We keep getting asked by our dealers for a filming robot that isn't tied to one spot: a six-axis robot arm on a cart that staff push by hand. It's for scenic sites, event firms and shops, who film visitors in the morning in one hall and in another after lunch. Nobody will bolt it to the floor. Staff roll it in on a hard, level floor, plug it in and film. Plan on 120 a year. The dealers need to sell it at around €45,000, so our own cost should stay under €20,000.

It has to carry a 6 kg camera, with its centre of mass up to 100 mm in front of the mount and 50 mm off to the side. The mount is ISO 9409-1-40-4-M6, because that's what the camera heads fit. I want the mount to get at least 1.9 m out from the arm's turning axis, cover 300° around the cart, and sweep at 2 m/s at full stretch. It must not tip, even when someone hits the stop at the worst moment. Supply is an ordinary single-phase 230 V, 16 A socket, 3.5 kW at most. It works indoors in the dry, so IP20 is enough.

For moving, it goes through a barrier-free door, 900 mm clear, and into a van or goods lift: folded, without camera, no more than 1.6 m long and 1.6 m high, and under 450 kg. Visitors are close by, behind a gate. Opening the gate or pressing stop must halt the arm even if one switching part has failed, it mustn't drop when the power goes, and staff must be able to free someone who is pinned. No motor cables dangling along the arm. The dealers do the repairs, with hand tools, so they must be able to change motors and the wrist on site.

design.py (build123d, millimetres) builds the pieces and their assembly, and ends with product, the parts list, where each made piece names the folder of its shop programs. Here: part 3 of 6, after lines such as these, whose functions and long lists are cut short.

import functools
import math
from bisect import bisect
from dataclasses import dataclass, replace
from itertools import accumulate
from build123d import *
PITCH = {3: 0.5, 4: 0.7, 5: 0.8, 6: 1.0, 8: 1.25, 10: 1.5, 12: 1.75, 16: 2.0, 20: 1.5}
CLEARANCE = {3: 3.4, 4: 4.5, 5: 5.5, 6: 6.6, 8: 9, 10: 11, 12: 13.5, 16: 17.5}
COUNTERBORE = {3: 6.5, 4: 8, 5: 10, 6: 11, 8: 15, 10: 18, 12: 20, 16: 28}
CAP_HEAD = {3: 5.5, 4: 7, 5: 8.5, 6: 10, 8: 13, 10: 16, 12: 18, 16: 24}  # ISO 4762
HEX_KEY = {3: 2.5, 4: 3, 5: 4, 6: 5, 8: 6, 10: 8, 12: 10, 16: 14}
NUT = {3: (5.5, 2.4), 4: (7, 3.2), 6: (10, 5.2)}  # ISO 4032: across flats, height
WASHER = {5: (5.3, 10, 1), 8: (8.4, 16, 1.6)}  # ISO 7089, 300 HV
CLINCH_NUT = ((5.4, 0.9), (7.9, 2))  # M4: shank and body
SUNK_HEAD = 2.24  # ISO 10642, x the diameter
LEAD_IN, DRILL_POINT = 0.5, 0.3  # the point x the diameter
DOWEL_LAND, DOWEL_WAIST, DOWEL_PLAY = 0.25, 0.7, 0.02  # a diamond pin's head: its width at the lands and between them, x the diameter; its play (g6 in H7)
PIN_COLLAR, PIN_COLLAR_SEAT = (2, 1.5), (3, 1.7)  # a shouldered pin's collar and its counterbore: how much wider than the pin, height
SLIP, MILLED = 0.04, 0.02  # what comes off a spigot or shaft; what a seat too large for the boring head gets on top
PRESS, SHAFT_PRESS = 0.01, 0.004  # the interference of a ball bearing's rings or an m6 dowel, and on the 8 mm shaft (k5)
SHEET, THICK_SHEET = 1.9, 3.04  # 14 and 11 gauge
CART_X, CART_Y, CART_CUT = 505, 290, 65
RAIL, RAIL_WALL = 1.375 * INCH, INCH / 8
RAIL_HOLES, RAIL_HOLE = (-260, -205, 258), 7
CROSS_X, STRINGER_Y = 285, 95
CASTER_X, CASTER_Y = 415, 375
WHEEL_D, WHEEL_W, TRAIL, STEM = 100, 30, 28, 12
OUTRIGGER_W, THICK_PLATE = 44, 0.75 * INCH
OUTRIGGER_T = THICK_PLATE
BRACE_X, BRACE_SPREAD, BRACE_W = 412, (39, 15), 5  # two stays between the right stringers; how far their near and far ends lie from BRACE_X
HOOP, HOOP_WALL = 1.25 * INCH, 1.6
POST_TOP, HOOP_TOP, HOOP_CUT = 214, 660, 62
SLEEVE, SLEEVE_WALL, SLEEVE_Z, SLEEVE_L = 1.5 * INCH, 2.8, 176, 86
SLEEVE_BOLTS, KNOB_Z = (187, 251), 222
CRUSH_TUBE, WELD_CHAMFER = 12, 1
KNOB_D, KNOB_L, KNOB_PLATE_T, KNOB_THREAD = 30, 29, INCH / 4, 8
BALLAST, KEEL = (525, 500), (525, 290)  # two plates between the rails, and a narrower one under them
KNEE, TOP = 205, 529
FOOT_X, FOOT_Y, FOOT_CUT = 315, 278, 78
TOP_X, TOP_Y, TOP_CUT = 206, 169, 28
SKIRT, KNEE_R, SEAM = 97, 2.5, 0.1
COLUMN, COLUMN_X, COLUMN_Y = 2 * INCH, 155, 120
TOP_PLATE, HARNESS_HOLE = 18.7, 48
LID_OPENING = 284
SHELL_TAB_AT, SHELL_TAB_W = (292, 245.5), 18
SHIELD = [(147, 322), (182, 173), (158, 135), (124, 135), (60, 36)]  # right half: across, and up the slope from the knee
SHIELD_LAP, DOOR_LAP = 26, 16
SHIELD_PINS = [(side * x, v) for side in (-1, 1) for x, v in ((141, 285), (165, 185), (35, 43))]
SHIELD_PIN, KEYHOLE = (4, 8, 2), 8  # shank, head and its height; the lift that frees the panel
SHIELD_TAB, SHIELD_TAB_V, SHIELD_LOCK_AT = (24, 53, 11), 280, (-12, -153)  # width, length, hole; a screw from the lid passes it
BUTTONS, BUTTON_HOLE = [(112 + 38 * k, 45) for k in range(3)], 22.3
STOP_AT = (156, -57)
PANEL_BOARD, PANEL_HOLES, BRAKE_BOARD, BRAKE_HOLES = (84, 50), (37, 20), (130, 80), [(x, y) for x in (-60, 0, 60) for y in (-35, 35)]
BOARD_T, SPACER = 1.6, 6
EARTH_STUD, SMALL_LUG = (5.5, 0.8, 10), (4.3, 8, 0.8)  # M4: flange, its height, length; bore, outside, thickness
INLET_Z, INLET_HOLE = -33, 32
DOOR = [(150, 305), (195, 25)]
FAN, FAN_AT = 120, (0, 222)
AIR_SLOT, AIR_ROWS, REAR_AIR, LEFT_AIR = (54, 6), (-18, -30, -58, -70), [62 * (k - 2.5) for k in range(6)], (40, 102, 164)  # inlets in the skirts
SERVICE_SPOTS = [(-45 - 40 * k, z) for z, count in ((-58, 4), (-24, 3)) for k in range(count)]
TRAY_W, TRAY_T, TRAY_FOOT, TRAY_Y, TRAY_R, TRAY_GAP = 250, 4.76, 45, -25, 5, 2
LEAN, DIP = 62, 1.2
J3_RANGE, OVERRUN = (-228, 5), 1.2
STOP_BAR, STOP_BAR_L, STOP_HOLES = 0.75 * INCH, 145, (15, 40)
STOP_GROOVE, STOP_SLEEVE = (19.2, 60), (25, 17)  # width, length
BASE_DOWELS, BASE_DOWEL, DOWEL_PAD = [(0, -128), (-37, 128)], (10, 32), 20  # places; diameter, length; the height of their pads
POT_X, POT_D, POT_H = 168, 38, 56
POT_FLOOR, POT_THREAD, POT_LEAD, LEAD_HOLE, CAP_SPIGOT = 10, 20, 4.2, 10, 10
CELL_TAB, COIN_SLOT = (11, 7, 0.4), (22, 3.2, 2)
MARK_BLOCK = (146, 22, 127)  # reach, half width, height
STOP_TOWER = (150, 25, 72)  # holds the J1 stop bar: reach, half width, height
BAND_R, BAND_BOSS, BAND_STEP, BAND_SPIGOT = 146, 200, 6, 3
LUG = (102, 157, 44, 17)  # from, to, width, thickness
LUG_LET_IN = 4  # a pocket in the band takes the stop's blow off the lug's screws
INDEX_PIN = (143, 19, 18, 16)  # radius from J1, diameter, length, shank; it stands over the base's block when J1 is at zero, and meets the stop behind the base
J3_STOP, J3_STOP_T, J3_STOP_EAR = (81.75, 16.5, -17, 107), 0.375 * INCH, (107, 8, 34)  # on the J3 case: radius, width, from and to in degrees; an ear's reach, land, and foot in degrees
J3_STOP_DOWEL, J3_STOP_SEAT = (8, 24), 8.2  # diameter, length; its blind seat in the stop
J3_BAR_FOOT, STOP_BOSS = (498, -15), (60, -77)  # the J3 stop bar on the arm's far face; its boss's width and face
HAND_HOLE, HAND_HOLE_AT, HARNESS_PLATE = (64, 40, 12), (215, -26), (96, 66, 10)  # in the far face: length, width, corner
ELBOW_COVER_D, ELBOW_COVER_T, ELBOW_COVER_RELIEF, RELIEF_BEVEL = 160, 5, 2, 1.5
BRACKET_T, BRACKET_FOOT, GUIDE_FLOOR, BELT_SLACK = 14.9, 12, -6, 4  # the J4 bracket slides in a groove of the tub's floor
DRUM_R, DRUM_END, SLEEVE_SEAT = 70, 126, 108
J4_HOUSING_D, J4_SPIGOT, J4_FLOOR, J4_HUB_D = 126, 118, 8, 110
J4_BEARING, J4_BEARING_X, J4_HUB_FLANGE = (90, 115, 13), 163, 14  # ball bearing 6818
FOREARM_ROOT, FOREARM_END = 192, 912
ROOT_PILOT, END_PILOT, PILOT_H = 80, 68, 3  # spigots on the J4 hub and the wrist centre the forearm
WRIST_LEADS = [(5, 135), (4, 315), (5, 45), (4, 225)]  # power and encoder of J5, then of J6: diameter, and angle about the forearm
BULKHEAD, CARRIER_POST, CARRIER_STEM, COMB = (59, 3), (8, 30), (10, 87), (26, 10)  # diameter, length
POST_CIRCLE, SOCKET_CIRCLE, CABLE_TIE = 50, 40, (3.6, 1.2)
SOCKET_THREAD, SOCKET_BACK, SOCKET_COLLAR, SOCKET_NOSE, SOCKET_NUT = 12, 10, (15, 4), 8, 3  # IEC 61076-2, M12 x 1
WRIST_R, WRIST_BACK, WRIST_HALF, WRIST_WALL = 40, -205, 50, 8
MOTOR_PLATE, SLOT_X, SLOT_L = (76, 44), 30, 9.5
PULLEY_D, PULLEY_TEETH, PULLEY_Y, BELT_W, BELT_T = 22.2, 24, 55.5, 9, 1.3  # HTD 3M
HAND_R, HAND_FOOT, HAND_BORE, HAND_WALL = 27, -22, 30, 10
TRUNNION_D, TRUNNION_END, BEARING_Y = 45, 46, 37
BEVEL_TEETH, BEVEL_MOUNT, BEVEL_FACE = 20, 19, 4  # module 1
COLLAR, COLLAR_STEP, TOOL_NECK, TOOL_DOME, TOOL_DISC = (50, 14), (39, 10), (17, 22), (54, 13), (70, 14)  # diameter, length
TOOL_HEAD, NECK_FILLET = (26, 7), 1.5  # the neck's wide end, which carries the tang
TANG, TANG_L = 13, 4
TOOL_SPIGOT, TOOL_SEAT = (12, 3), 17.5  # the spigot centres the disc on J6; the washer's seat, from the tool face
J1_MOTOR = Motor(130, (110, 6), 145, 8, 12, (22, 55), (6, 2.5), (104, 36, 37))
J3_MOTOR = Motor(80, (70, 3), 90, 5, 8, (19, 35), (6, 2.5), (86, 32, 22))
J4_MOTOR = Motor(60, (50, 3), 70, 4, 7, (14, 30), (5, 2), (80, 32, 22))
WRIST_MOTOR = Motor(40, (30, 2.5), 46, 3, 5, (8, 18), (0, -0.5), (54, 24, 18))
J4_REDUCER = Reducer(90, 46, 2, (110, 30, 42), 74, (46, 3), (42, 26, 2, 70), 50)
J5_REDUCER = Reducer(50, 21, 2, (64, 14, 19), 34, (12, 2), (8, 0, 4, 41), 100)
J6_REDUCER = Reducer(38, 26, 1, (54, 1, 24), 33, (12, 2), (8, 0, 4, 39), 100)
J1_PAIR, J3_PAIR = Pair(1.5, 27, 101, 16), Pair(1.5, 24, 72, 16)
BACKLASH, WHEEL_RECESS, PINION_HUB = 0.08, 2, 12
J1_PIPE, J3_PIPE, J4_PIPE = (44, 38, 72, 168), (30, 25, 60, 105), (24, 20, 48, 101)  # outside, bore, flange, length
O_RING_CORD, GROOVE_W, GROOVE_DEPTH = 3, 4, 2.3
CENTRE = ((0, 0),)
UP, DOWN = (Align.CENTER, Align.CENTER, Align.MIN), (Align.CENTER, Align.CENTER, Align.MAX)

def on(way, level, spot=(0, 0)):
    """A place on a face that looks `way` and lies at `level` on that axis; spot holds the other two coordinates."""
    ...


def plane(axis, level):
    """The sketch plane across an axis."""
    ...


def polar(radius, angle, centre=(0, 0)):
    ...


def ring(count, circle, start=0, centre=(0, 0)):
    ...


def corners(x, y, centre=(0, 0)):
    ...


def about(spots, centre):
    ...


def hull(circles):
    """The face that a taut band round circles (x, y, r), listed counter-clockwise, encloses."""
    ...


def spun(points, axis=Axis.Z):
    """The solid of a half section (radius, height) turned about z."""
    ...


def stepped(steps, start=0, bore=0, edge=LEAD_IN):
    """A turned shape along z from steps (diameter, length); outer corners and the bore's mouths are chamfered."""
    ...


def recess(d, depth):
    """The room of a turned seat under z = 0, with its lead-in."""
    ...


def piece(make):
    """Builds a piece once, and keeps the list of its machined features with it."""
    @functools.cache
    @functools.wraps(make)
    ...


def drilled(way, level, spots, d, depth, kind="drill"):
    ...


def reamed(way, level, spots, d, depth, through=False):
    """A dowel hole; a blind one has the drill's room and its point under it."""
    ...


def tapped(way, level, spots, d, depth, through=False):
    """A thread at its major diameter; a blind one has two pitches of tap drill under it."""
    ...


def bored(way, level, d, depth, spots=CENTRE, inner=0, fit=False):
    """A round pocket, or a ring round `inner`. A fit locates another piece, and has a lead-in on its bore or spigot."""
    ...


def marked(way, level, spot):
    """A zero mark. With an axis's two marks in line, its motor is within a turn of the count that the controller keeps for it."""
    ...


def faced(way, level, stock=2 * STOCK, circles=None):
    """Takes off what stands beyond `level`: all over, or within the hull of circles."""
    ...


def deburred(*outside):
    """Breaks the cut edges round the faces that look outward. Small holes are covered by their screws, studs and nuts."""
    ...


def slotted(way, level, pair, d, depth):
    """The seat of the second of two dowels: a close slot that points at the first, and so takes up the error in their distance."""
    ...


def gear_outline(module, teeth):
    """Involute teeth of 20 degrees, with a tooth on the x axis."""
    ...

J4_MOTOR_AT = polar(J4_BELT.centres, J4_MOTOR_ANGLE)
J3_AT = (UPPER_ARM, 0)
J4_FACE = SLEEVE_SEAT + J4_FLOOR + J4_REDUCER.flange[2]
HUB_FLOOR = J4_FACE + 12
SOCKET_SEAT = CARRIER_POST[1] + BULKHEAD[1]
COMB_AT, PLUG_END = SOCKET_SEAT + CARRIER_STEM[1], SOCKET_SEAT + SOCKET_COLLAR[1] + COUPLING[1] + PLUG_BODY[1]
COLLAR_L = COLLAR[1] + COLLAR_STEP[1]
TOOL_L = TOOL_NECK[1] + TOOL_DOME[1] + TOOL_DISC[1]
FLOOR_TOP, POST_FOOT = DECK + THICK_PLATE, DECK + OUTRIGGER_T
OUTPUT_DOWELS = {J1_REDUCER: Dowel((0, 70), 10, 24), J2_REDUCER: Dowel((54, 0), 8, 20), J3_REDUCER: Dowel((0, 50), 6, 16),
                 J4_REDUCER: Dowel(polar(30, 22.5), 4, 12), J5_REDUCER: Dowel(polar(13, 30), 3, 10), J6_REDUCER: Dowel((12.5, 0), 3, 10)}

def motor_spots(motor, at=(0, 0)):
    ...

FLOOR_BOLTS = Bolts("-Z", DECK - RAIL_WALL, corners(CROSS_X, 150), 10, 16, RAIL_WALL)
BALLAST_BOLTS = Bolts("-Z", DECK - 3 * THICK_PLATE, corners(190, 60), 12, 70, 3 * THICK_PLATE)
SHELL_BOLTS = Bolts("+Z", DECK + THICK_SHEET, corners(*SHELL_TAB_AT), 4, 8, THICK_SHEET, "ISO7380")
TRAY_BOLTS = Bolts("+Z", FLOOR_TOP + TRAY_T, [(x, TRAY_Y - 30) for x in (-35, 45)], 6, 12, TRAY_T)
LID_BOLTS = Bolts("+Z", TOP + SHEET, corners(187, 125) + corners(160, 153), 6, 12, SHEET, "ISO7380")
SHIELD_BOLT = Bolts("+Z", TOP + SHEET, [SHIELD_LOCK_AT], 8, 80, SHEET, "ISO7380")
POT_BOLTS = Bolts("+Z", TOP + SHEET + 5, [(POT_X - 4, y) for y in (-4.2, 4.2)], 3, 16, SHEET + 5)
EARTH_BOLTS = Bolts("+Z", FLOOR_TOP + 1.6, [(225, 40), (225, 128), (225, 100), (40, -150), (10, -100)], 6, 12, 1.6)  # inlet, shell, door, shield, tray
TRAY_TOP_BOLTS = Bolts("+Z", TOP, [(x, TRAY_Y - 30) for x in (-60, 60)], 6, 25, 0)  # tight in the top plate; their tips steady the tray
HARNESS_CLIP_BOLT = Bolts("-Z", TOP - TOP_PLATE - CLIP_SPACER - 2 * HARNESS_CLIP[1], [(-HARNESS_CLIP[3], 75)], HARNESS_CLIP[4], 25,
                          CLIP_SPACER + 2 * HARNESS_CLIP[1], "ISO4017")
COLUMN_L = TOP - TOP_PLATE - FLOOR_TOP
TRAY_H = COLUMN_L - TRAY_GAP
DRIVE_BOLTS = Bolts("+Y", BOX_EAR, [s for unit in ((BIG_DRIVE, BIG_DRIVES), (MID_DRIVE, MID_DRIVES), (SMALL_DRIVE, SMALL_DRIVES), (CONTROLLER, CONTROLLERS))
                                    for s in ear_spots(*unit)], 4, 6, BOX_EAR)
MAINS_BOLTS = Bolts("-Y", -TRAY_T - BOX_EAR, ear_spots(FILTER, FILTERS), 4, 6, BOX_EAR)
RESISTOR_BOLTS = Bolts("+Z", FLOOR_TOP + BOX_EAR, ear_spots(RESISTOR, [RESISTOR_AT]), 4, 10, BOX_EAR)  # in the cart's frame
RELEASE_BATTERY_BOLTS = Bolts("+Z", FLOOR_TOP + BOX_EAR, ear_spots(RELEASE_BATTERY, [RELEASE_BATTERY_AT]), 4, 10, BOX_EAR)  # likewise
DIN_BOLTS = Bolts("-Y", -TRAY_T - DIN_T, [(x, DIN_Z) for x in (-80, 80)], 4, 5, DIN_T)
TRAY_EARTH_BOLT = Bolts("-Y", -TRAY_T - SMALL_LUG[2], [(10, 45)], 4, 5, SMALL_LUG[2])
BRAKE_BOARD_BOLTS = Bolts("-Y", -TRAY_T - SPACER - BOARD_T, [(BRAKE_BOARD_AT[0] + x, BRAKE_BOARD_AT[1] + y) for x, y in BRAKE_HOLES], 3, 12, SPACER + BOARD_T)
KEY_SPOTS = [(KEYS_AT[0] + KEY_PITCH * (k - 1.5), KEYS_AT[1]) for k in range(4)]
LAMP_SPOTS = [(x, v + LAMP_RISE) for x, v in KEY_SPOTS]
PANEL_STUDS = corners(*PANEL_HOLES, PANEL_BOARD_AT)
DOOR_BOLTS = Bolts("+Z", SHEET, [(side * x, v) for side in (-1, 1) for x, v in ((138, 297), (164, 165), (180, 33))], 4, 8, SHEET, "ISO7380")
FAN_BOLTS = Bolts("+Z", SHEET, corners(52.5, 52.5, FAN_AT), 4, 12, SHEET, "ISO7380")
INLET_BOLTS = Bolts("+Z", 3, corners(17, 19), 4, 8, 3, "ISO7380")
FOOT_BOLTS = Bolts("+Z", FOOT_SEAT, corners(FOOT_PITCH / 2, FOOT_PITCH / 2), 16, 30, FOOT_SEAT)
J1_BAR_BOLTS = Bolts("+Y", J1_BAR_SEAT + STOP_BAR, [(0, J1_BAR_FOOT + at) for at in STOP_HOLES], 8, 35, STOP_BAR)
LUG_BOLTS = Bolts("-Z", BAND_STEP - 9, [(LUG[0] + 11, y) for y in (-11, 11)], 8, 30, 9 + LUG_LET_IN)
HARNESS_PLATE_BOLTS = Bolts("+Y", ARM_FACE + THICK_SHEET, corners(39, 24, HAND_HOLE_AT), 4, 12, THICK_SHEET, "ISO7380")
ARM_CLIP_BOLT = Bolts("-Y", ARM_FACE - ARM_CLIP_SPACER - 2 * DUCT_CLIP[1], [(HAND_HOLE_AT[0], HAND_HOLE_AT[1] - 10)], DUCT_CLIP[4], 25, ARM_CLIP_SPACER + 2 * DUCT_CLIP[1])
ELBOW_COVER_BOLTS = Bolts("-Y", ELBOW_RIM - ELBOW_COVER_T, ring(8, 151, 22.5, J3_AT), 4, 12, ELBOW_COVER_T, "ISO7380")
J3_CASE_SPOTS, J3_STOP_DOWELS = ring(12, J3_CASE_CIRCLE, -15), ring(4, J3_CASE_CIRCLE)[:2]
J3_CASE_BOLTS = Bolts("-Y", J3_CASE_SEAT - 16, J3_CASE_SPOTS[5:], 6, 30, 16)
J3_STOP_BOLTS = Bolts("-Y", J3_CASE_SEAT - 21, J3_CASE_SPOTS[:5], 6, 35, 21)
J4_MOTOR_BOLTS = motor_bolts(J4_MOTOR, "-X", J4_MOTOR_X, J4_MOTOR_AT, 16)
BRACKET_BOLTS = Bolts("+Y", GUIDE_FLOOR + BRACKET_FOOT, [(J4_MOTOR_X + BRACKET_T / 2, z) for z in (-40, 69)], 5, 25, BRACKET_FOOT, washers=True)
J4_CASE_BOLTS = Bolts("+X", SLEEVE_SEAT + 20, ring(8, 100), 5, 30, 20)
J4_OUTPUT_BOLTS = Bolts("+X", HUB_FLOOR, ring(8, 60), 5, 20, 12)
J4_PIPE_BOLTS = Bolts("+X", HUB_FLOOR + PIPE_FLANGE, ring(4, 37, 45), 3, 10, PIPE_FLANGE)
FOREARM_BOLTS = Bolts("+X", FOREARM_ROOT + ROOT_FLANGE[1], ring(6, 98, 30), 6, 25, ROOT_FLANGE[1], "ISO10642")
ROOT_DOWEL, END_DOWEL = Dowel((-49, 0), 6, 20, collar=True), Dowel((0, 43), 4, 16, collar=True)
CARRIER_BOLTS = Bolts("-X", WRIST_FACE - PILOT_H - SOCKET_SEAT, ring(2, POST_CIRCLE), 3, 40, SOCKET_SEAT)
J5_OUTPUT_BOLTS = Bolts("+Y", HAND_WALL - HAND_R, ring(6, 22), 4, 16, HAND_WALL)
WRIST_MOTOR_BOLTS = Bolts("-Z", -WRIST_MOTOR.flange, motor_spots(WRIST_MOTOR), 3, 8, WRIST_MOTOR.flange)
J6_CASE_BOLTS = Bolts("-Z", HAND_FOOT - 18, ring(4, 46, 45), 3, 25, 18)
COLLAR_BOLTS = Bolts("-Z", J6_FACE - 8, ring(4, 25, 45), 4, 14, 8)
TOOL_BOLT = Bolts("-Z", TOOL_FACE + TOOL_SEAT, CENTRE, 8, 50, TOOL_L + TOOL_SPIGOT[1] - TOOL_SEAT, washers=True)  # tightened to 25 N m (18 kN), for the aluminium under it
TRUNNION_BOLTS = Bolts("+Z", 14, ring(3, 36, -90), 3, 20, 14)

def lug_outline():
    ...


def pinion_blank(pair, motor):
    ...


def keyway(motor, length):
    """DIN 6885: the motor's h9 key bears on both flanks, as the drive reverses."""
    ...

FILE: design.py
def pinion(pair, motor):
    """A keyed pinion with a set screw opposite the key"""
    with BuildPart() as p:
        add(pinion_blank(pair, motor))
        with Locations((0, 0, PINION_HUB)):
            add(Solid.extrude(hull([(0, 0, pair.module * pair.pinion)]) - gear_outline(pair.module, pair.pinion), (0, 0, 2 * pair.width)), mode=Mode.SUBTRACT)
        keyway(motor, PINION_HUB + pair.width + 1)
        tapped("-X", -motor.shaft[0] / 2 - 6, [(0, PINION_HUB / 2)], 5, 8, through=True)
    return p.part


@piece
def make_j1_pinion():
    return pinion(J1_PAIR, J1_MOTOR)


@piece
def make_j3_pinion():
    return pinion(J3_PAIR, J3_MOTOR)


@piece
def make_j3_stop():
    """It lies on the J3 case under five of its screws, and two dowels, which it shuts in, take the blow into the case's flange. Just past each end of the range an ear lies flat on the stop sleeve"""
    (radius, width, start, end), (reach, land, foot), bolts = J3_STOP, J3_STOP_EAR, J3_STOP_BOLTS
    seat = bolts.grip - J3_CASE_BOLTS.grip
    with BuildPart() as p:
        with BuildSketch():
            for limit, way in zip(J3_RANGE, (-1, 1)):
                face = way * STOP_SLEEVE[0] / 2 - J3_BAR_FOOT[1]
                root = math.degrees(math.asin(face / radius))
                ear = [polar(radius, root), (reach, face), (reach, face + way * land), polar(radius, root + way * foot)]
                with Locations(Rot(0, 0, LEAN + DIP - 90 + limit + way * OVERRUN)):
                    Polygon(*ear[::way], align=None)
            fillet(vertices().filter_by(lambda v: math.hypot(v.X, v.Y) > reach - 1), 3)
            SlotArc(Edge.make_three_point_arc(*(polar(radius, angle) for angle in (start, (start + end) / 2, end))), width)
        extrude(amount=J3_STOP_T)
        drilled("+Z", J3_STOP_T, bolts.spots, COUNTERBORE[bolts.d], J3_STOP_T - seat, kind="sink")
        drilled("+Z", seat, bolts.spots, CLEARANCE[bolts.d], seat)
        bored("-Z", 0, J3_STOP_DOWEL[0] + MILLED, J3_STOP_SEAT, J3_STOP_DOWELS[:1])
        slotted("-Z", 0, J3_STOP_DOWELS, J3_STOP_DOWEL[0], J3_STOP_SEAT)
    return p.part


@piece
def make_stop_bar():
    """It yields at 610 N m, which is 9 kN at the sleeve, and so stops J1 in 22 mm and J3 in 15 mm"""
    with BuildPart() as p:
        Box(STOP_BAR_L, STOP_BAR, STOP_BAR, align=(Align.MIN, Align.CENTER, Align.MIN))
        drilled("+Z", STOP_BAR, [(at, 0) for at in STOP_HOLES], CLEARANCE[J1_BAR_BOLTS.d], STOP_BAR)
    return p.part


@piece
def make_harness_plate():
    """Closes the upper arm's hand hole, and carries the clip that parts J2's length of the harness from J3's"""
    with BuildPart() as p:
        with BuildSketch():
            RectangleRounded(*HARNESS_PLATE)
            cut_holes(about(HARNESS_PLATE_BOLTS.spots, HAND_HOLE_AT), CLEARANCE[HARNESS_PLATE_BOLTS.d])
        extrude(amount=THICK_SHEET)
        tapped("+Z", THICK_SHEET, about(ARM_CLIP_BOLT.spots, HAND_HOLE_AT), ARM_CLIP_BOLT.d, THICK_SHEET, through=True)
    return p.part


@piece
def make_plug_carrier():
    """It is screwed to the wrist and comes out of the forearm with it, so that fingers reach all four couplings. The leads are tied in its comb, each in line with its socket"""
    with BuildPart() as p:
        add(stepped([BULKHEAD, CARRIER_STEM, COMB], CARRIER_POST[1], edge=0))
        fillet(edges().filter_by(GeomType.CIRCLE).filter_by(lambda e: e.radius < CARRIER_STEM[0]), 4)
        with Locations(*CARRIER_BOLTS.spots):
            Cylinder(CARRIER_POST[0] / 2, CARRIER_POST[1], align=UP)
        with BuildSketch(Plane.XY.offset(COMB_AT + COMB[1])):
            for d, angle in WRIST_LEADS:
                with PolarLocations(COMB[0] / 2, 1, -angle):
                    SlotCenterToCenter(d, d)
        extrude(amount=-2 * COMB[1], mode=Mode.SUBTRACT)
        drilled("+Z", SOCKET_SEAT, ring(4, SOCKET_CIRCLE, 45), SOCKET_THREAD + 0.5, BULKHEAD[1])
        drilled("+Z", SOCKET_SEAT, CARRIER_BOLTS.spots, CLEARANCE[CARRIER_BOLTS.d], SOCKET_SEAT)
    return p.part


@piece
def make_index_lug():
    _, end, _, thick = LUG
    with BuildPart() as p:
        extrude(plane("Z", BAND_STEP - thick) * hull(lug_outline()), thick + LUG_LET_IN)
        LUG_BOLTS.clear(face=BAND_STEP - thick)
        reamed("-Z", BAND_STEP - thick, [(INDEX_PIN[0], 0)], INDEX_PIN[3], thick + LUG_LET_IN, through=True)
        marked("+X", end, (0, BAND_STEP - thick / 2))
    return p.part


@piece
def make_index_pin():
    _, d, length, shank = INDEX_PIN
    with BuildPart() as p:
        add(stepped([(d, length), (shank + 0.04, LUG[3] - 2)], -length))
    return p.part


@piece
def make_battery_pot():
    """Holds the cell that keeps the encoders' turn counts."""
    with BuildPart() as p:
        add(stepped([(POT_D, POT_H)], edge=1))
        drilled("+Z", POT_H, CENTRE, POT_THREAD - PITCH[POT_THREAD], POT_H - POT_FLOOR)
        tapped("+Z", POT_H, CENTRE, POT_THREAD, 13, through=True)
        seat, spots = POT_BOLTS.grip - SHEET, about(POT_BOLTS.spots, (POT_X, 0))
        drilled("+Z", POT_FLOOR, spots, COUNTERBORE[POT_BOLTS.d], POT_FLOOR - seat, kind="sink")
        drilled("-Z", 0, spots, CLEARANCE[POT_BOLTS.d], seat)
        drilled("-Z", 0, [(POT_LEAD, 0)], LEAD_HOLE, POT_FLOOR)
    return p.part


def battery_cap_blank():
    return stepped([(POT_THREAD, CAP_SPIGOT - 3), (POT_THREAD - 2.4, 3), (POT_D - 8, 5)], -CAP_SPIGOT)


@piece
def make_battery_cap():
    with BuildPart() as p:
        add(battery_cap_blank())
        with BuildSketch(Plane.XY.offset(5)):
            SlotOverall(*COIN_SLOT[:2])
        extrude(amount=-COIN_SLOT[2], mode=Mode.SUBTRACT)
    return p.part


@piece
def make_elbow_cover():
    with BuildPart() as p:
        Cylinder(ELBOW_COVER_D / 2, ELBOW_COVER_T, align=UP)
        with BuildSketch(Plane.XY.offset(ELBOW_COVER_T)):
            Circle(ELBOW_COVER_D / 2 - 12)
            with Locations((12, 0)):
                Rectangle(ELBOW_COVER_D, ELBOW_COVER_D, align=(Align.MIN, Align.CENTER), mode=Mode.SUBTRACT)
            fillet(vertices().filter_by(lambda v: v.X > 0), 14)
            with Locations((54, 6)):
                SlotOverall(48, 7, rotation=90)
        extrude(amount=ELBOW_COVER_RELIEF)
        chamfer(edges().group_by(Axis.Z)[-1], RELIEF_BEVEL)
        drilled("+Z", ELBOW_COVER_T, about(ELBOW_COVER_BOLTS.spots, J3_AT), CLEARANCE[4], ELBOW_COVER_T)
    return p.part


def bracket_slots():
    """In the bracket's sole, the upper one open; its screws stand near one end of them when the belt is taut."""
    with BuildSketch(plane("X", GUIDE_FLOOR), mode=Mode.PRIVATE) as s:
        for (_, z), length in zip(BRACKET_BOLTS.spots, (BELT_SLACK + 1, 2 * BELT_SLACK)):
            with Locations((z - 1 + length / 2, BRACKET_T / 2)):
                SlotCenterToCenter(length, CLEARANCE[BRACKET_BOLTS.d])
    return s.sketch.faces()


@piece
def make_j4_bracket():
    """Carries the J4 motor and bridges the cables. The groove that it slides in keeps the pulleys parallel; x and y are the elbow's y and z"""
    (y, z), half, floor, seat = J4_MOTOR_AT, J4_MOTOR.frame / 2, GUIDE_FLOOR, BRACKET_BOLTS.seat
    low, high = BRACKET_BOLTS.spots[0][1] - 7, BRACKET_BOLTS.spots[1][1] + 5.5
    with BuildPart() as p:
        with BuildSketch():
            Polygon((floor, low), (seat, low), (seat, -24), (y + half, z - half), (y + half, z + half - 0.5), (seat, z + half - 0.5), (seat, high), (floor, high),
                    (floor, 21), (16, 21), (16, -6), (floor, -15), align=None)
            fillet(vertices().filter_by(lambda v: v.X > 0 and -30 < v.Y < 30 or v.X > y), 7)
            fillet(vertices().filter_by(lambda v: abs(v.X - seat) < 0.01 and z < v.Y < high - 1), 3.5)
        extrude(amount=BRACKET_T)
        bored("+Z", BRACKET_T, J4_MOTOR.pilot[0], BRACKET_T, [J4_MOTOR_AT], fit=True)
        tapped("+Z", BRACKET_T, J4_MOTOR_BOLTS.spots, J4_MOTOR_BOLTS.d, BRACKET_T, through=True)
        extrude(bracket_slots(), BRACKET_FOOT, mode=Mode.SUBTRACT)
    return p.part


@piece
def make_j4_housing():
    length, spigot = FOREARM_ROOT - 1 - SLEEVE_SEAT, DRUM_END - SLEEVE_SEAT + 0.3
    with BuildPart() as p:
        add(stepped([(J4_SPIGOT - SLIP, spigot), (J4_HOUSING_D, 42), (J4_HOUSING_D - 2, length - spigot - 42)], bore=J4_REDUCER.body))
        add(recess(J4_HUB_D + 2, length - J4_FLOOR).moved(on("+Z", length)), mode=Mode.SUBTRACT)
        add(recess(J4_BEARING[1] - PRESS, FOREARM_ROOT - J4_BEARING_X - 0.5).moved(on("+Z", length)), mode=Mode.SUBTRACT)  # ball bearing 6818
        drilled("-Z", 0, J4_CASE_BOLTS.spots, CLEARANCE[J4_CASE_BOLTS.d], J4_FLOOR)
        marked("+X", J4_HOUSING_D / 2 - 1, (0, length - 5))
    return p.part


@piece
def make_j4_hub():
    """It runs in a ball bearing, which shares the forearm's tilting moment with the reducer's own."""
    length, floor, (bore, _, width) = FOREARM_ROOT - J4_FACE, HUB_FLOOR - J4_FACE, J4_BEARING
    seat = J4_BEARING_X + width - J4_FACE
    with BuildPart() as p:
        add(stepped([(bore + PRESS, seat), (bore + 7, length - seat - J4_HUB_FLANGE), (J4_HUB_D, J4_HUB_FLANGE), (ROOT_PILOT - SLIP, PILOT_H)], bore=J4_PIPE[0]))
        add(recess(J4_REDUCER.spigot[0], J4_REDUCER.spigot[1] + 1).moved(on("-Z", 0)), mode=Mode.SUBTRACT)
        add(recess(ROOT_PILOT - 8, length + PILOT_H - floor).moved(on("+Z", length + PILOT_H)), mode=Mode.SUBTRACT)
        drilled("-Z", 0, J4_OUTPUT_BOLTS.spots, CLEARANCE[J4_OUTPUT_BOLTS.d], floor)
        tapped("+Z", floor, J4_PIPE_BOLTS.spots, J4_PIPE_BOLTS.d, floor - J4_REDUCER.spigot[1] - 1, through=True)
        tapped("+Z", length, FOREARM_BOLTS.spots, FOREARM_BOLTS.d, length - seat, through=True)
        OUTPUT_DOWELS[J4_REDUCER].hole("-Z", 0)
        reamed("+Z", length, [ROOT_DOWEL.spot], ROOT_DOWEL.d, ROOT_DOWEL.length / 2)
        ROOT_DOWEL.collar_seat("+Z", length)
    return p.part


@piece
def make_motor_plate():
    """Its slots set the belt's tension"""
    with BuildPart() as p:
        with BuildSketch():
            RectangleRounded(*MOTOR_PLATE, 8)
            Circle(WRIST_MOTOR.pilot[0] / 2 + 0.1, mode=Mode.SUBTRACT)
            with Locations(*corners(SLOT_X, 12)):
                SlotOverall(SLOT_L, CLEARANCE[4], mode=Mode.SUBTRACT)
        extrude(amount=THICK_SHEET)
        tapped("+Z", THICK_SHEET, WRIST_MOTOR_BOLTS.spots, WRIST_MOTOR_BOLTS.d, THICK_SHEET, through=True)
    return p.part


@piece
def make_tilting_body():
    with BuildPart() as p:
        with BuildSketch(Plane.XZ):
            Circle(HAND_R)
            Rectangle(2 * HAND_R, -HAND_FOOT, align=(Align.CENTER, Align.MAX))
            with Locations((0, HAND_FOOT)):
                Rectangle(2 * HAND_R, HAND_R, align=(Align.CENTER, Align.MAX), mode=Mode.SUBTRACT)
        extrude(amount=HAND_R, both=True)
        bored("+Y", HAND_R, HAND_BORE, 2 * HAND_R - HAND_WALL, fit=True)
        tapped("+Y", HAND_R, [(x, -y) for x, y in TRUNNION_BOLTS.spots], TRUNNION_BOLTS.d, TRUNNION_BOLTS.depth)
        bored("-Y", -HAND_R, J5_REDUCER.spigot[0], J5_REDUCER.spigot[1] + 1, fit=True)
        drilled("-Y", -HAND_R, J5_OUTPUT_BOLTS.spots, CLEARANCE[J5_OUTPUT_BOLTS.d], HAND_WALL)
        pilot = J6_REDUCER.length - J6_REDUCER.flange[2] + 0.5
        bored("-Z", HAND_FOOT, J6_REDUCER.body, pilot, fit=True)
        bored("-Z", HAND_FOOT + pilot, 24, 12)
        J6_CASE_BOLTS.thread()
        x, y = OUTPUT_DOWELS[J5_REDUCER].spot
        replace(OUTPUT_DOWELS[J5_REDUCER], spot=(x, -y)).hole("-Y", -HAND_R)
        marked("+X", HAND_R, (HAND_R - 5, 0))
        marked("+X", HAND_R, (0, HAND_FOOT + 4))  # in line with the tool collar's
    return p.part


@piece
def make_trunnion():
    """Carries the tilting body in its ball bearing, and the J6 cross shaft in two more"""
    start, end = BEVEL_MOUNT - HAND_R, TRUNNION_END - HAND_R
    with BuildPart() as p:
        add(stepped([(HAND_BORE - SLIP, -start), (TRUNNION_D + PRESS, end - 2), (TRUNNION_D + 4, 2)], start, bore=15))
        for way, level in (("-Z", start), ("+Z", end)):
            add(recess(19 - PRESS, 6).moved(on(way, level)), mode=Mode.SUBTRACT)  # ball bearing 698
        TRUNNION_BOLTS.clear(face=end)
    return p.part


SHAFT_START, SHAFT_END, SHAFT_FLAT = 7, WRIST_HALF + WRIST_MOTOR.shaft[1], 11


def cross_shaft_blank():
    with BuildPart() as p:
        add(stepped([(8 + SHAFT_PRESS, TRUNNION_END - SHAFT_START), (11, PULLEY_Y - TRUNNION_END), (8, SHAFT_END - PULLEY_Y)], SHAFT_START, edge=0.3))
    return p.part


@piece
def make_cross_shaft():
    """Takes the J6 drive along the J5 axis, from its pulley to its bevel gear"""
    with BuildPart() as p:
        add(cross_shaft_blank())
        with Locations((3.5, 0, SHAFT_START), Location((-3.5, 0, SHAFT_END), (0, 0, 180))):
            Box(2, 8, 2 * SHAFT_FLAT, align=(Align.MIN, Align.CENTER, Align.CENTER), mode=Mode.SUBTRACT)
    return p.part


def collar_blank():
    with BuildPart() as p:
        add(stepped([COLLAR, COLLAR_STEP], edge=1))
        add(recess(J6_REDUCER.spigot[0], J6_REDUCER.spigot[1] + 1).moved(on("-Z", 0)), mode=Mode.SUBTRACT)
    return p.part


@piece
def make_tool_collar():
    floor = COLLAR_L - TANG_L
    seat = floor - TOOL_SPIGOT[1] - 0.5
    with BuildPart() as p:
        add(collar_blank())
        with Locations((0, 0, floor)):
            Box(TANG, COLLAR[0], TANG_L, align=UP, mode=Mode.SUBTRACT)
        drilled("+Z", COLLAR_L, COLLAR_BOLTS.spots, COUNTERBORE[4], COLLAR_L - COLLAR_BOLTS.grip, kind="sink")
        drilled("+Z", COLLAR_BOLTS.grip, COLLAR_BOLTS.spots, CLEARANCE[4], COLLAR_BOLTS.grip)
        bored("+Z", floor, TOOL_SPIGOT[0], floor - seat)
        tapped("+Z", seat, CENTRE, TOOL_BOLT.d, seat - J6_REDUCER.spigot[1] - 1, through=True)
        OUTPUT_DOWELS[J6_REDUCER].hole("-Z", 0)
        marked("+X", COLLAR[0] / 2, (0, 4))
    return p.part


def tool_disc_blank():
    disc, dome, neck, head = (d / 2 for d, _ in (TOOL_DISC, TOOL_DOME, TOOL_NECK, TOOL_HEAD))
    rim, crown, chin = TOOL_DISC[1], TOOL_DISC[1] + TOOL_DOME[1], TOOL_L - TOOL_HEAD[1]
    spigot, end = (TOOL_SPIGOT[0] - SLIP / 2) / 2, TOOL_L + TOOL_SPIGOT[1]
    hole, sink = CLEARANCE[TOOL_BOLT.d] / 2, WASHER[TOOL_BOLT.d][1] / 2 + 1
    with BuildPart() as p:  # ISO 9409-1-40-4-M6: recess 25 H7
        add(spun([(13, 0), (disc - 2, 0), (disc, 2), (disc, rim - 2), (disc - 2, rim), (dome, rim), (dome, rim + 6), (dome - 7, crown - 3), (head, crown), (neck, crown),
                  (neck, chin), (head, chin), (head, TOOL_L), (spigot, TOOL_L), (spigot, end - 0.3), (spigot - 0.3, end), (hole, end), (hole, TOOL_SEAT),
                  (sink, TOOL_SEAT), (sink, 8), (12.5, 8), (12.5, LEAD_IN)]))
        fillet(edges().filter_by(GeomType.CIRCLE).filter_by(lambda e: abs(e.radius - neck) < 0.01), NECK_FILLET)
    return p.part


@piece
def make_tool_disc():
    with BuildPart() as p:
        add(tool_disc_blank())
        with Locations(*((way * (TANG - SLIP + 8) / 2, 0, TOOL_L) for way in (-1, 1))):
            Box(8, TOOL_HEAD[0], TANG_L + 0.5, align=DOWN, mode=Mode.SUBTRACT)
        tapped("-Z", 0, ring(4, 40, 45), 6, 10)  # ISO 9409-1-40-4-M6
        reamed("-Z", 0, [(0, 20)], 6, 8)
        tapped("+X", TOOL_DISC[0] / 2, [(0, 5)], 5, 24, through=True)
    return p.part


# ---------------------------------------------------------------- the cart and the cabinet

MITRE = 22.5
SIDE_RAIL_L = 2 * (CART_X - CART_CUT) - RAIL * math.tan(math.radians(MITRE))  # all lengths are those of the middle line
END_RAIL_L = 2 * (CART_Y - CART_CUT) - RAIL * math.tan(math.radians(MITRE))
CORNER_RAIL_L = CART_CUT * math.sqrt(2) - RAIL * math.tan(math.radians(MITRE))
CROSS_L, STRINGER_L = 2 * (CART_Y - RAIL), CART_X - CROSS_X - 1.5 * RAIL

POST_L, LEG_L = POST_TOP - POST_FOOT, HOOP_TOP - HOOP_CUT - POST_TOP
HOOP_CORNER_L, HOOP_BAR_L = HOOP_CUT * math.sqrt(2), 2 * (CASTER_Y - HOOP_CUT)


def square_tube(size, wall, length, start=0, end=0):
    """A length of square tube along x; mitred ends leave the -y side the longer."""
    with BuildPart() as p:
        with BuildSketch(Plane.YZ):
            RectangleRounded(size, size, 1.5 * wall)
            RectangleRounded(size - 2 * wall, size - 2 * wall, 0.5 * wall, mode=Mode.SUBTRACT)
        extrude(amount=length / 2 + size, both=True)
        for way, angle in ((-1, start), (1, end)):
            x, y = polar(1, angle)
            split(bisect_by=Plane((way * length / 2, 0, 0), z_dir=(way * x, y, 0)), keep=Keep.BOTTOM)
    return p.part


@piece
def make_side_rail():
    with BuildPart() as p:
        add(square_tube(RAIL, RAIL_WALL, SIDE_RAIL_L, MITRE, MITRE))
        drilled("-Y", -RAIL / 2, [(x, -2) for x in RAIL_HOLES], RAIL_HOLE, RAIL_WALL + 2)
    return p.part


@piece
def make_end_rail():
    return square_tube(RAIL, RAIL_WALL, END_RAIL_L, MITRE, MITRE)


@piece
def make_corner_rail():
    return square_tube(RAIL, RAIL_WALL, CORNER_RAIL_L, MITRE, MITRE)


@piece
def make_cross_member():
    with BuildPart() as p:
        add(square_tube(RAIL, RAIL_WALL, CROSS_L))
        spots = [(y, 0) for x, y in FLOOR_BOLTS.spots if x > 0]
        drilled("+Z", RAIL / 2, spots, CLEARANCE[FLOOR_BOLTS.d] + 1, RAIL_WALL + 2)
        drilled("-Z", -RAIL / 2, spots, COUNTERBORE[FLOOR_BOLTS.d], RAIL_WALL + 2)
        tapped("+Z", RAIL / 2, [(y, CROSS_X - x) for x, y in SHELL_BOLTS.spots if x > 0], SHELL_BOLTS.d, RAIL_WALL + 2, through=True)
    return p.part


@piece
def make_stringer():
    with BuildPart() as p:
        add(square_tube(RAIL, RAIL_WALL, STRINGER_L))
        drilled("-Y", -RAIL / 2, CENTRE, RAIL_HOLE, RAIL_WALL + 2)
    return p.part


@piece
def make_brace():
    near, far = BRACE_SPREAD
    half = STRINGER_Y - RAIL / 2
    with BuildPart() as p:
        with BuildSketch():
            Polygon((near - BRACE_W / 2, -half), (near + BRACE_W / 2, -half), (far + BRACE_W / 2, half), (far - BRACE_W / 2, half), align=None)
        extrude(amount=THICK_SHEET)
    return p.part


@piece
def make_outrigger():
    """Holds a caster far enough out to swivel past the frame."""
    with BuildPart() as p:
        with BuildSketch():
            with Locations((0, -OUTRIGGER_W / 2)):
                RectangleRounded(OUTRIGGER_W, OUTRIGGER_W / 2 + CASTER_Y - CART_Y + RAIL - 5, 6, align=(Align.CENTER, Align.MIN))
        extrude(amount=OUTRIGGER_T)
        tapped("-Z", 0, CENTRE, STEM, OUTRIGGER_T, through=True)
    return p.part


@piece
def make_post():
    with BuildPart() as p:
        add(square_tube(HOOP, HOOP_WALL, POST_L))
        drilled("+Z", HOOP / 2, [(SLEEVE_BOLTS[0] - POST_TOP + POST_L / 2, 0)], CRUSH_TUBE, HOOP)
    return p.part


@piece
def make_hoop_leg():
    with BuildPart() as p:
        add(square_tube(HOOP, HOOP_WALL, LEG_L, end=MITRE))
        drilled("+Z", HOOP / 2, [(SLEEVE_BOLTS[1] - POST_TOP - LEG_L / 2, 0)], CRUSH_TUBE, HOOP)
    return p.part


@piece
def make_crush_tube():
    """Welded across a post or a leg and dressed flush, so that the sleeve's screw clamps through solid steel"""
    bore, outside, end = CLEARANCE[6] / 2, (CRUSH_TUBE - 0.1) / 2, HOOP / 2
    half = [(bore, end - 0.3), (bore + 0.3, end), (outside - WELD_CHAMFER, end), (outside, end - WELD_CHAMFER)]
    with BuildPart() as p:
        add(spun(half + [(r, -z) for r, z in half[::-1]]))
    return p.part


@piece
def make_hoop_corner():
    return square_tube(HOOP, HOOP_WALL, HOOP_CORNER_L, MITRE, MITRE)


@piece
def make_hoop_bar():
    return square_tube(HOOP, HOOP_WALL, HOOP_BAR_L, MITRE, MITRE)


@piece
def make_hoop_sleeve():
    middle = SLEEVE_Z + SLEEVE_L / 2
    with BuildPart() as p:
        add(square_tube(SLEEVE, SLEEVE_WALL, SLEEVE_L))
        drilled("+Z", SLEEVE / 2, [(z - middle, 0) for z in SLEEVE_BOLTS], CLEARANCE[6], SLEEVE)
        drilled("+Z", SLEEVE / 2, [(KNOB_Z - middle, 0)], CLEARANCE[KNOB_THREAD], SLEEVE_WALL + 2)
    return p.part


@piece
def make_knob_plate():
    """Welded on the sleeve; the knob's thread is its origin."""
    with BuildPart() as p:
        with BuildSketch():
            with Locations((0, SLEEVE_Z + SLEEVE_L / 2 - KNOB_Z)):
                RectangleRounded(SLEEVE - 2, SLEEVE_L, 12)
            cut_holes([(0, z - KNOB_Z) for z in SLEEVE_BOLTS], CLEARANCE[6])
        extrude(amount=KNOB_PLATE_T)
        tapped("+Z", KNOB_PLATE_T, CENTRE, KNOB_THREAD, KNOB_PLATE_T, through=True)
    return p.part


@piece
def make_clamp_knob():
    """Its tip, at z = 0, presses the hoop's leg against the sleeve."""
    reach = (SLEEVE - HOOP) / 2 + KNOB_PLATE_T + 3
    with BuildPart() as p:
        add(stepped([(KNOB_THREAD, reach - 2.5), (KNOB_THREAD - 1.7, 2.5), (KNOB_D, KNOB_L)], edge=0.7))
    return p.part


@piece
def make_column():
    with BuildPart() as p:
        add(square_tube(COLUMN, RAIL_WALL, COLUMN_L))
        drilled("+Z", COLUMN / 2, [(40 - COLUMN_L / 2, 0)], 5, RAIL_WALL + 2)  # vent for welding
    return p.part


def octagon(x, y, cut, r):
    with BuildSketch(mode=Mode.PRIVATE) as s:
        Rectangle(2 * x, 2 * y)
        chamfer(s.vertices(), cut)
        if r:
            fillet(s.vertices(), r)
    return s.sketch


def cut_holes(spots, d):
    """Holes that the laser cuts, in the open sketch."""
    with Locations(*spots):
        Circle(d / 2, mode=Mode.SUBTRACT)


def floor_plate_outline():
    return octagon(FOOT_X - 2, FOOT_Y - 2, FOOT_CUT, 8)


@piece
def make_floor_plate():
    with BuildPart() as p:
        extrude(floor_plate_outline(), THICK_PLATE)
        deburred(*p.faces().filter_by(Plane.XY))
        for bolts in (FLOOR_BOLTS, BALLAST_BOLTS, TRAY_BOLTS, EARTH_BOLTS):
            tapped("+Z", THICK_PLATE, bolts.spots, bolts.d, THICK_PLATE, through=True)
        for bolts in (RESISTOR_BOLTS, RELEASE_BATTERY_BOLTS):
            tapped("+Z", THICK_PLATE, bolts.spots, bolts.d, bolts.depth)
    return p.part


def ballast(size):
    with BuildPart() as p:
        with BuildSketch():
            RectangleRounded(*size, 20)
            cut_holes(BALLAST_BOLTS.spots, CLEARANCE[BALLAST_BOLTS.d] + 0.5)
        extrude(amount=THICK_PLATE)
    return p.part


@piece
def make_ballast_plate():
    return ballast(BALLAST)


@piece
def make_keel_plate():
    """It hangs lowest, with its deburred face down."""
    with BuildPart() as p:
        add(ballast(KEEL))
        deburred(p.faces().sort_by(Axis.Z)[-1])
    return p.part


def top_plate_outline():
    with BuildSketch(mode=Mode.PRIVATE) as s:
        add(octagon(TOP_X - 3, TOP_Y - 3, TOP_CUT, 8))
        cut_holes(CENTRE, HARNESS_HOLE)
    return s.sketch


@piece
def make_top_plate():
    with BuildPart() as p:
        extrude(top_plate_outline(), THICK_PLATE)
        faced("+Z", TOP_PLATE, THICK_PLATE - TOP_PLATE)
        for bolts in (FOOT_BOLTS, LID_BOLTS, SHIELD_BOLT, POT_BOLTS, TRAY_TOP_BOLTS, HARNESS_CLIP_BOLT):
            tapped("+Z", TOP_PLATE, bolts.spots, bolts.d, TOP_PLATE, through=True)
        reamed("+Z", TOP_PLATE, BASE_DOWELS, BASE_DOWEL[0], TOP_PLATE, through=True)
        drilled("+Z", TOP_PLATE, [(POT_X + POT_LEAD, 0)], LEAD_HOLE, TOP_PLATE)
    return p.part


@piece
def make_shell_lid():
    with BuildPart() as p:
        with BuildSketch():
            add(octagon(TOP_X - SEAM, TOP_Y - SEAM, TOP_CUT, 0))
            RectangleRounded(LID_OPENING, LID_OPENING, 30, mode=Mode.SUBTRACT)
            with Locations((LID_OPENING / 2, 0)):
                RectangleRounded(16, 2 * MARK_BLOCK[1] + 12, 5, mode=Mode.SUBTRACT)
            with Locations((0, LID_OPENING / 2)):
                RectangleRounded(2 * STOP_TOWER[1] + 10, 2 * (STOP_TOWER[0] + 5) - LID_OPENING, 11, mode=Mode.SUBTRACT)
            for bolts in (LID_BOLTS, SHIELD_BOLT):
                cut_holes(bolts.spots, CLEARANCE[bolts.d])
            cut_holes(POT_BOLTS.spots, CLEARANCE[POT_BOLTS.d] + 0.6)
            cut_holes([(POT_X + POT_LEAD, 0)], LEAD_HOLE + 0.2)
        extrude(amount=SHEET)
        deburred(p.faces().sort_by(Axis.Z)[-1])
    return p.part


@dataclass(frozen=True)
class Facet:
    """One side of the shell: how far it stands from the middle and half its width, at the foot and at the top."""
    foot: float
    top: float
    half_foot: float
    half_top: float

    @property
    def angle(self):
        return math.degrees(math.atan2(self.foot - self.top, TOP - KNEE))

    @property
    def slant(self):
        return math.hypot(self.foot - self.top, TOP - KNEE)

    @property
    def tangent(self):
        return KNEE_R * math.tan(math.radians(self.angle / 2))

    @property
    def slope(self):
        return Plane.XZ.rotated((-self.angle, 0, 0))


LONG = Facet(FOOT_Y, TOP_Y, FOOT_X - FOOT_CUT - SEAM, TOP_X - TOP_CUT - SEAM)
SHORT = Facet(FOOT_X, TOP_X, FOOT_Y - FOOT_CUT - SEAM, TOP_Y - TOP_CUT - SEAM)
CORNER = Facet(*((x + y - cut) / math.sqrt(2) for x, y, cut in ((FOOT_X, FOOT_Y, FOOT_CUT), (TOP_X, TOP_Y, TOP_CUT))),
               FOOT_CUT / math.sqrt(2) - SEAM, TOP_CUT / math.sqrt(2) - SEAM)


def mirrored_outline(half, r, inset=0):
    """A panel's outline from the corners of its right half, listed from the top."""
    with BuildSketch(mode=Mode.PRIVATE) as s:
        Polygon(*[(-x, v) for x, v in half], *half[::-1], align=None)
        if inset:
            offset(amount=-inset, kind=Kind.INTERSECTION)
        fillet(s.vertices(), r)
    return s.sketch


def facet(form, skirt_holes=(), slope_holes=(), opening=None, air=()):
    """A skirt, a bend at the knee and a tapering slope; the origin is the middle of the knee, inside."""
    with BuildPart() as p:
        with BuildSketch(Plane.XZ):
            Polygon((-form.half_foot, -SKIRT), (form.half_foot, -SKIRT), (form.half_foot, -form.tangent), (-form.half_foot, -form.tangent), align=None)
            for spots, d in skirt_holes:
                cut_holes(spots, d)
            if air:
                with Locations(*((x, z) for x in air for z in AIR_ROWS)):
                    SlotOverall(*AIR_SLOT, mode=Mode.SUBTRACT)
        extrude(amount=SHEET)
        revolve(p.faces().sort_by(Axis.Z)[-1], Axis((0, KNEE_R, -form.tangent), (-1, 0, 0)), form.angle)
        with BuildSketch(form.slope):
            Polygon((-form.half_foot, form.tangent), (form.half_foot, form.tangent), (form.half_top, form.slant), (-form.half_top, form.slant), align=None)
            for spots, d in slope_holes:
                cut_holes(spots, d)
            if opening:
                add(opening, mode=Mode.SUBTRACT)
        extrude(amount=SHEET)
        deburred(*p.faces().filter_by(lambda face: face.normal_at().Y < -0.9))
    return p.part


@piece
def make_front_facet():
    """The shield panel hangs in six keyholes round the opening to the switchgear"""
    shank, head, _ = SHIELD_PIN
    with BuildSketch(mode=Mode.PRIVATE) as openings:
        add(mirrored_outline(SHIELD, 6, SHIELD_LAP))
        with Locations(*((x, v - shank / 2) for x, v in SHIELD_PINS)):
            with Locations((0, (KEYHOLE + shank) / 2)):
                SlotOverall(KEYHOLE + shank, shank + 0.8, rotation=90)
            with Locations((0, KEYHOLE + shank / 2)):
                Circle(head / 2 + 0.5)
    holes = [(BUTTONS, BUTTON_HOLE), (KEY_SPOTS, 10), (LAMP_SPOTS, 5.4), (PANEL_STUDS, 3)]
    return facet(LONG, [([STOP_AT], BUTTON_HOLE)], holes, openings.sketch)


@piece
def make_rear_facet():
    """Air comes in through the skirt, under the drives, and a driver reaches their lower screws there"""
    lower_screws = [(-x, FLOOR_TOP + z - KNEE) for x, z in DRIVE_BOLTS.spots if FLOOR_TOP + z < KNEE]
    return facet(LONG, [(lower_screws, 10)], [(DOOR_BOLTS.spots, CLINCH_NUT[0][0])], mirrored_outline(DOOR, 10, DOOR_LAP), REAR_AIR)


@piece
def make_left_facet():
    return facet(SHORT, [(SERVICE_SPOTS, BUTTON_HOLE)], air=LEFT_AIR)


@piece
def make_right_facet():
    return facet(SHORT, [([(0, INLET_Z)], INLET_HOLE), ([(x, INLET_Z + v) for x, v in INLET_BOLTS.spots], CLINCH_NUT[0][0])])


@piece
def make_corner_facet():
    return facet(CORNER)


def tab(width, back, front, hole):
    """A lug with its hole at the origin, and its welded edge `back` behind it."""
    with BuildPart() as p:
        with BuildSketch():
            with Locations((-back, 0)):
                Rectangle(back + front, width, align=(Align.MIN, Align.CENTER))
            fillet(vertices().group_by(Axis.X)[-1], 5)
            cut_holes(CENTRE, hole)
        extrude(amount=THICK_SHEET)
    return p.part


@piece
def make_shell_tab():
    return tab(SHELL_TAB_W, sum(SHELL_TAB_AT) / math.sqrt(2) - CORNER.foot - SHEET, 7, CLEARANCE[SHELL_BOLTS.d] + 0.5)


SHIELD_LOCK_DEPTH = (FOOT_Y + SHIELD_LOCK_AT[1] - SHIELD_TAB_V * math.sin(math.radians(LONG.angle))) / math.cos(math.radians(LONG.angle)) + SHEET


@piece
def make_shield_tab():
    """While the lid's long screw stands in its hole, the shield panel can't be taken off"""
    width, length, hole = SHIELD_TAB
    return tab(width, SHIELD_LOCK_DEPTH, length - SHIELD_LOCK_DEPTH, hole)


@piece
def make_shield_panel():
    with BuildPart() as p:
        extrude(mirrored_outline(SHIELD, 9), SHEET)
        deburred(p.faces().sort_by(Axis.Z)[-1])
    return p.part


@piece
def make_shield_pin():
    """Stud-welded on the shield panel's back; its head lies behind a keyhole of the shell"""
    shank, head, height = SHIELD_PIN
    with BuildPart() as p:
        add(stepped([(shank, SHEET + 0.4), (head, height)], edge=0.3))
    return p.part


@piece
def make_rear_door():
    """The fan draws the air out above the drives"""
    with BuildPart() as p:
        with BuildSketch():
            add(mirrored_outline(DOOR, 12))
            cut_holes(DOOR_BOLTS.spots + FAN_BOLTS.spots, CLEARANCE[4])
            for k in range(-5, 6):
                with Locations((FAN_AT[0], FAN_AT[1] + 10 * k)):
                    SlotOverall(2 * math.sqrt((FAN / 2 - 3) ** 2 - (10 * k) ** 2), 6, mode=Mode.SUBTRACT)
        extrude(amount=SHEET)
        deburred(p.faces().sort_by(Axis.Z)[-1])
    return p.part


@piece
def make_tray():
    """A channel that stands on the floor plate, with the drives behind it and the switchgear in front"""
    with BuildPart() as p:
        with BuildSketch(Plane.YZ):
            Rectangle(TRAY_FOOT, TRAY_H, align=(Align.MAX, Align.MIN))
            with Locations((-TRAY_T, TRAY_T)):
                Rectangle(TRAY_FOOT, TRAY_H - 2 * TRAY_T, align=(Align.MAX, Align.MIN), mode=Mode.SUBTRACT)
            fillet(vertices().group_by(Axis.X)[-1], TRAY_R + TRAY_T)
            fillet(vertices().filter_by(lambda v: abs(v.X + TRAY_T) < 0.01), TRAY_R)
        extrude(amount=TRAY_W / 2, both=True)
        drilled("-Z", 0, about(TRAY_BOLTS.spots, (0, TRAY_Y)), CLEARANCE[TRAY_BOLTS.d], TRAY_T)
        drilled("+Z", TRAY_H, about(TRAY_TOP_BOLTS.spots, (0, TRAY_Y)), CLEARANCE[TRAY_TOP_BOLTS.d], TRAY_T)
        for bolts in (DRIVE_BOLTS, MAINS_BOLTS, DIN_BOLTS, BRAKE_BOARD_BOLTS, TRAY_EARTH_BOLT):
            tapped("+Y", 0, bolts.spots, bolts.d, TRAY_T, through=True)
    return p.part


def circuit_board(size, holes):
    with BuildPart() as p:
        with BuildSketch():
            Rectangle(*size)
            cut_holes(holes, 3.2)
        extrude(amount=BOARD_T)
    return p.part


@piece
def make_panel_board():
    return circuit_board(PANEL_BOARD, corners(*PANEL_HOLES))


@piece
def make_brake_board():
    return circuit_board(BRAKE_BOARD, BRAKE_HOLES)


# ---------------------------------------------------------------- standard parts and bought units

@piece
def make_screw(standard, d, length):
    tip = [(0, -length), (0.4 * d, -length), (d / 2, 0.1 * d - length), (d / 2, 0)]
    if standard == "ISO4762":
        r, height, key = CAP_HEAD[d] / 2, d, HEX_KEY[d]
        head = [(r, 0), (r, 0.9 * d), (r - 0.09 * d, d)]
    elif standard == "ISO10642":
        r, height, key = SUNK_HEAD * d / 2, 0, HEX_KEY[d - 1]
        tip, head = [*tip[:-1], (d / 2, d / 2 - r)], [(r, 0)]
    else:
        (r, key), height = {4: (3.8, 2.5), 6: (5.25, 4), 8: (7, 5)}[d], 0.55 * d
        head = [(r, 0), (r, 0.15 * height), (0.8 * r, 0.6 * height), (0.5 * r, height)]
    with BuildPart() as p:
        add(spun([*tip, *head, (0, height)]))
        add(Solid.extrude(Face(Wire.make_polygon([(*c, height) for c in ring(6, key / math.cos(math.pi / 6))])), (0, 0, -0.55 * (height or 0.7 * d))), mode=Mode.SUBTRACT)
    return p.part


@piece
def make_hex_bolt(d, length):
    """ISO 4017"""
    with BuildPart() as p:
        with BuildSketch():
            RegularPolygon(NUT[d][0] / 2, 6, major_radius=False)
        extrude(amount=round(0.65 * d))
        add(spun([(0, -length), (0.4 * d, -length), (d / 2, 0.1 * d - length), (d / 2, 0), (0, 0)]))
    return p.part


@piece
def make_set_screw(d, length):
    with BuildPart() as p:
        add(spun([(0, -length), (0.38 * d, -length), (d / 2, 0.12 * d - length), (d / 2, 0), (0, 0)]))
        add(Solid.extrude(Face(Wire.make_polygon([(*c, 0) for c in ring(6, 0.58 * d)])), (0, 0, -0.4 * length)), mode=Mode.SUBTRACT)
    return p.part


@piece
def make_nut(d, height=0):
    with BuildPart() as p:
        with BuildSketch():
            RegularPolygon(NUT[d][0] / 2, 6, major_radius=False)
            Circle(d / 2, mode=Mode.SUBTRACT)
        extrude(amount=height or NUT[d][1])
    return p.part


@piece
def make_ring(bore, outside, width, edge=0):
    """A dowel, stud, spacer, washer, lug, pad, liner, sleeve, plug, panel nut or bearing ring, standing on z = 0."""
    with BuildPart() as p:
        add(stepped([(outside, width)], bore=bore, edge=edge))
    return p.part


@piece
def make_diamond_pin(d, length, collar):
    """The round half under z = 0 is pressed in. The head bears on two lands across y, and is relieved along x, the way to the joint's pilot."""
    land, waist = DOWEL_LAND * d, DOWEL_WAIST * d
    sunk, collar_h = (PIN_COLLAR_SEAT[1], PIN_COLLAR[1]) if collar else (0, 0)
    with BuildPart() as p:
        add(stepped([(d + PRESS, length / 2 - sunk), (d - DOWEL_PLAY, length / 2 + sunk)], -length / 2, edge=d / 10))
        if collar:
            with BuildSketch(Plane.XY.offset(-sunk)):
                Circle((d + PIN_COLLAR[0]) / 2)
            extrude(amount=collar_h)
        with BuildSketch(Plane.XY.offset(collar_h - sunk)):
            Circle(d)
            Polygon((waist / 2, 0), (land / 2, d / 2), (-land / 2, d / 2), (-waist / 2, 0), (-land / 2, -d / 2), (land / 2, -d / 2), align=None, mode=Mode.SUBTRACT)
        extrude(amount=length, mode=Mode.SUBTRACT)
    return p.part


@piece
def make_o_ring(bore):
    with BuildPart() as p:
        Torus((bore + O_RING_CORD) / 2, O_RING_CORD / 2)
    return p.part


@piece
def make_lip_seal(shaft, outside, width):
    with BuildPart() as p:
        add(spun([(shaft / 2 + 2, 0), (outside / 2, 0), (outside / 2, width), (outside / 2 - 1.5, width), (outside / 2 - 1.5, 1.5), (shaft / 2 + 2.5, 1.5),
                  (shaft / 2 + 2, width - 1), (shaft / 2 - 0.1, width - 1), (shaft / 2 - 0.1, width - 2.5)]))
    return p.part


@piece
def make_grommet(d, length, wall):
    with BuildPart() as p:
        add(stepped([(d, length), (d + 7, 3)], -length, bore=d - 2 * wall))
    return p.part


@piece
def make_p_clip(bore, band, width, reach, screw):
    """Its ear lies on z = 0 round the screw, and the cables run along y."""
    with BuildPart() as p:
        with BuildSketch(Plane.XZ):
            with Locations((reach, 0)):
                Rectangle(reach + width / 2, 2 * band, align=(Align.MAX, Align.MIN))
            with Locations((reach, bore / 2 + band)):
                Circle(bore / 2 + band)
                Circle(bore / 2, mode=Mode.SUBTRACT)
        extrude(amount=width / 2, both=True)
        drilled("+Z", 2 * band, CENTRE, CLEARANCE[screw], 2 * band)
    return p.part


@piece
def make_clinch_nut():
    with BuildPart() as p:
        add(stepped(CLINCH_NUT, -CLINCH_NUT[0][1], bore=4, edge=0))
    return p.part


@piece
def make_earth_stud():
    """ISO 13918 PT"""
    flange, height, length = EARTH_STUD
    with BuildPart() as p:
        add(stepped([(flange, height), (4, length - height)], edge=0.2))
    return p.part


def motor_section(motor, side):
    """A motor's square with its corners taken off for the screws."""
    with BuildSketch(mode=Mode.PRIVATE) as s:
        Rectangle(side, side)
        chamfer(s.vertices(), side - (motor.circle / 2 - CAP_HEAD[motor.screw] / 2 - 0.6) * math.sqrt(2))
    return s.sketch


def plug(motor, radius, z, share):
    """The keyed plug of a motor's cable, on the +y side; on the wrist's motors, the outlet of a flying lead."""
    width, height = min(share * motor.frame, 26), 2.5 if motor.frame < 50 else 0.14 * motor.frame
    with Locations((0, radius, z)):
        Box(width, 2 * height, 0.8 * width)


@piece
def make_motor_stator(motor):
    """The flange lies on z = 0 and the shaft points to +z."""
    length, shaft = motor.lengths[0], motor.shaft[0]
    with BuildPart() as p:
        with BuildSketch():
            Rectangle(motor.frame, motor.frame)
            Circle(motor.circle / 2 + 1.2 * motor.screw, mode=Mode.INTERSECT)
            cut_holes(motor_spots(motor), CLEARANCE[motor.screw])
        extrude(amount=-motor.flange)
        extrude(motor_section(motor, motor.frame), -length)
        add(stepped([(motor.pilot[0] - SLIP, motor.pilot[1] + 1)], -1))
        plug(motor, motor.frame / 2, -0.75 * length, 0.28)
        add(stepped([(shaft + 0.1, 10), (0.5 * motor.frame + 1, length - 24), (shaft + 0.1, 24)], -length, edge=0), mode=Mode.SUBTRACT)
    return p.part


@piece
def make_motor_rotor(motor):
    (d, reach), (stator, brake, encoder), (key, rise) = motor.shaft, motor.lengths, motor.key
    with BuildPart() as p:
        add(stepped([(d, brake + encoder / 2 + 10.2), (0.5 * motor.frame, stator - 24.4), (d, 14.2 + reach)], -stator - brake - encoder / 2, edge=0.3))
        if key:
            with Locations((0, 0, motor.pilot[1] + 4)):
                Box(d / 2 + rise, key - SLIP, reach - motor.pilot[1] - 6, align=(Align.MIN, Align.CENTER, Align.MIN))
        else:
            with Locations((d / 2 + rise, 0, motor.pilot[1] + 3)):
                Box(2, d, reach, align=(Align.MIN, Align.CENTER, Align.MIN), mode=Mode.SUBTRACT)
    return p.part


@piece
def make_motor_brake(motor):
    with BuildPart() as p:
        with BuildSketch(Plane.XY.offset(-motor.lengths[0])):
            add(motor_section(motor, motor.frame))
            Circle(0.45 * motor.frame, mode=Mode.INTERSECT)
            Circle(motor.shaft[0] / 2 + 0.5, mode=Mode.SUBTRACT)
        extrude(amount=-motor.lengths[1])
    return p.part


@piece
def make_motor_encoder(motor):
    top, length, d = -sum(motor.lengths[:2]), motor.lengths[2], 0.64 * motor.frame
    with BuildPart() as p:
        add(stepped([(d, length)], top - length, edge=0.03 * motor.frame))
        if motor.frame > 100:  # the cap's step, and its foot with four screws
            add(stepped([(d + 2, 0.3 * length)], top - length, bore=d - 12, edge=0), mode=Mode.SUBTRACT)
            add(stepped([(0.8 * motor.frame, 4)], top - 4))
            add([stepped([(8, 7)], top - 10).moved(Pos(*spot)) for spot in ring(4, d + 11, 45)])
        plug(motor, d / 2, top - length / 2, 0.2)
        add(stepped([(motor.shaft[0] + 1, length)], top - length / 2 - 1, edge=0), mode=Mode.SUBTRACT)
    return p.part
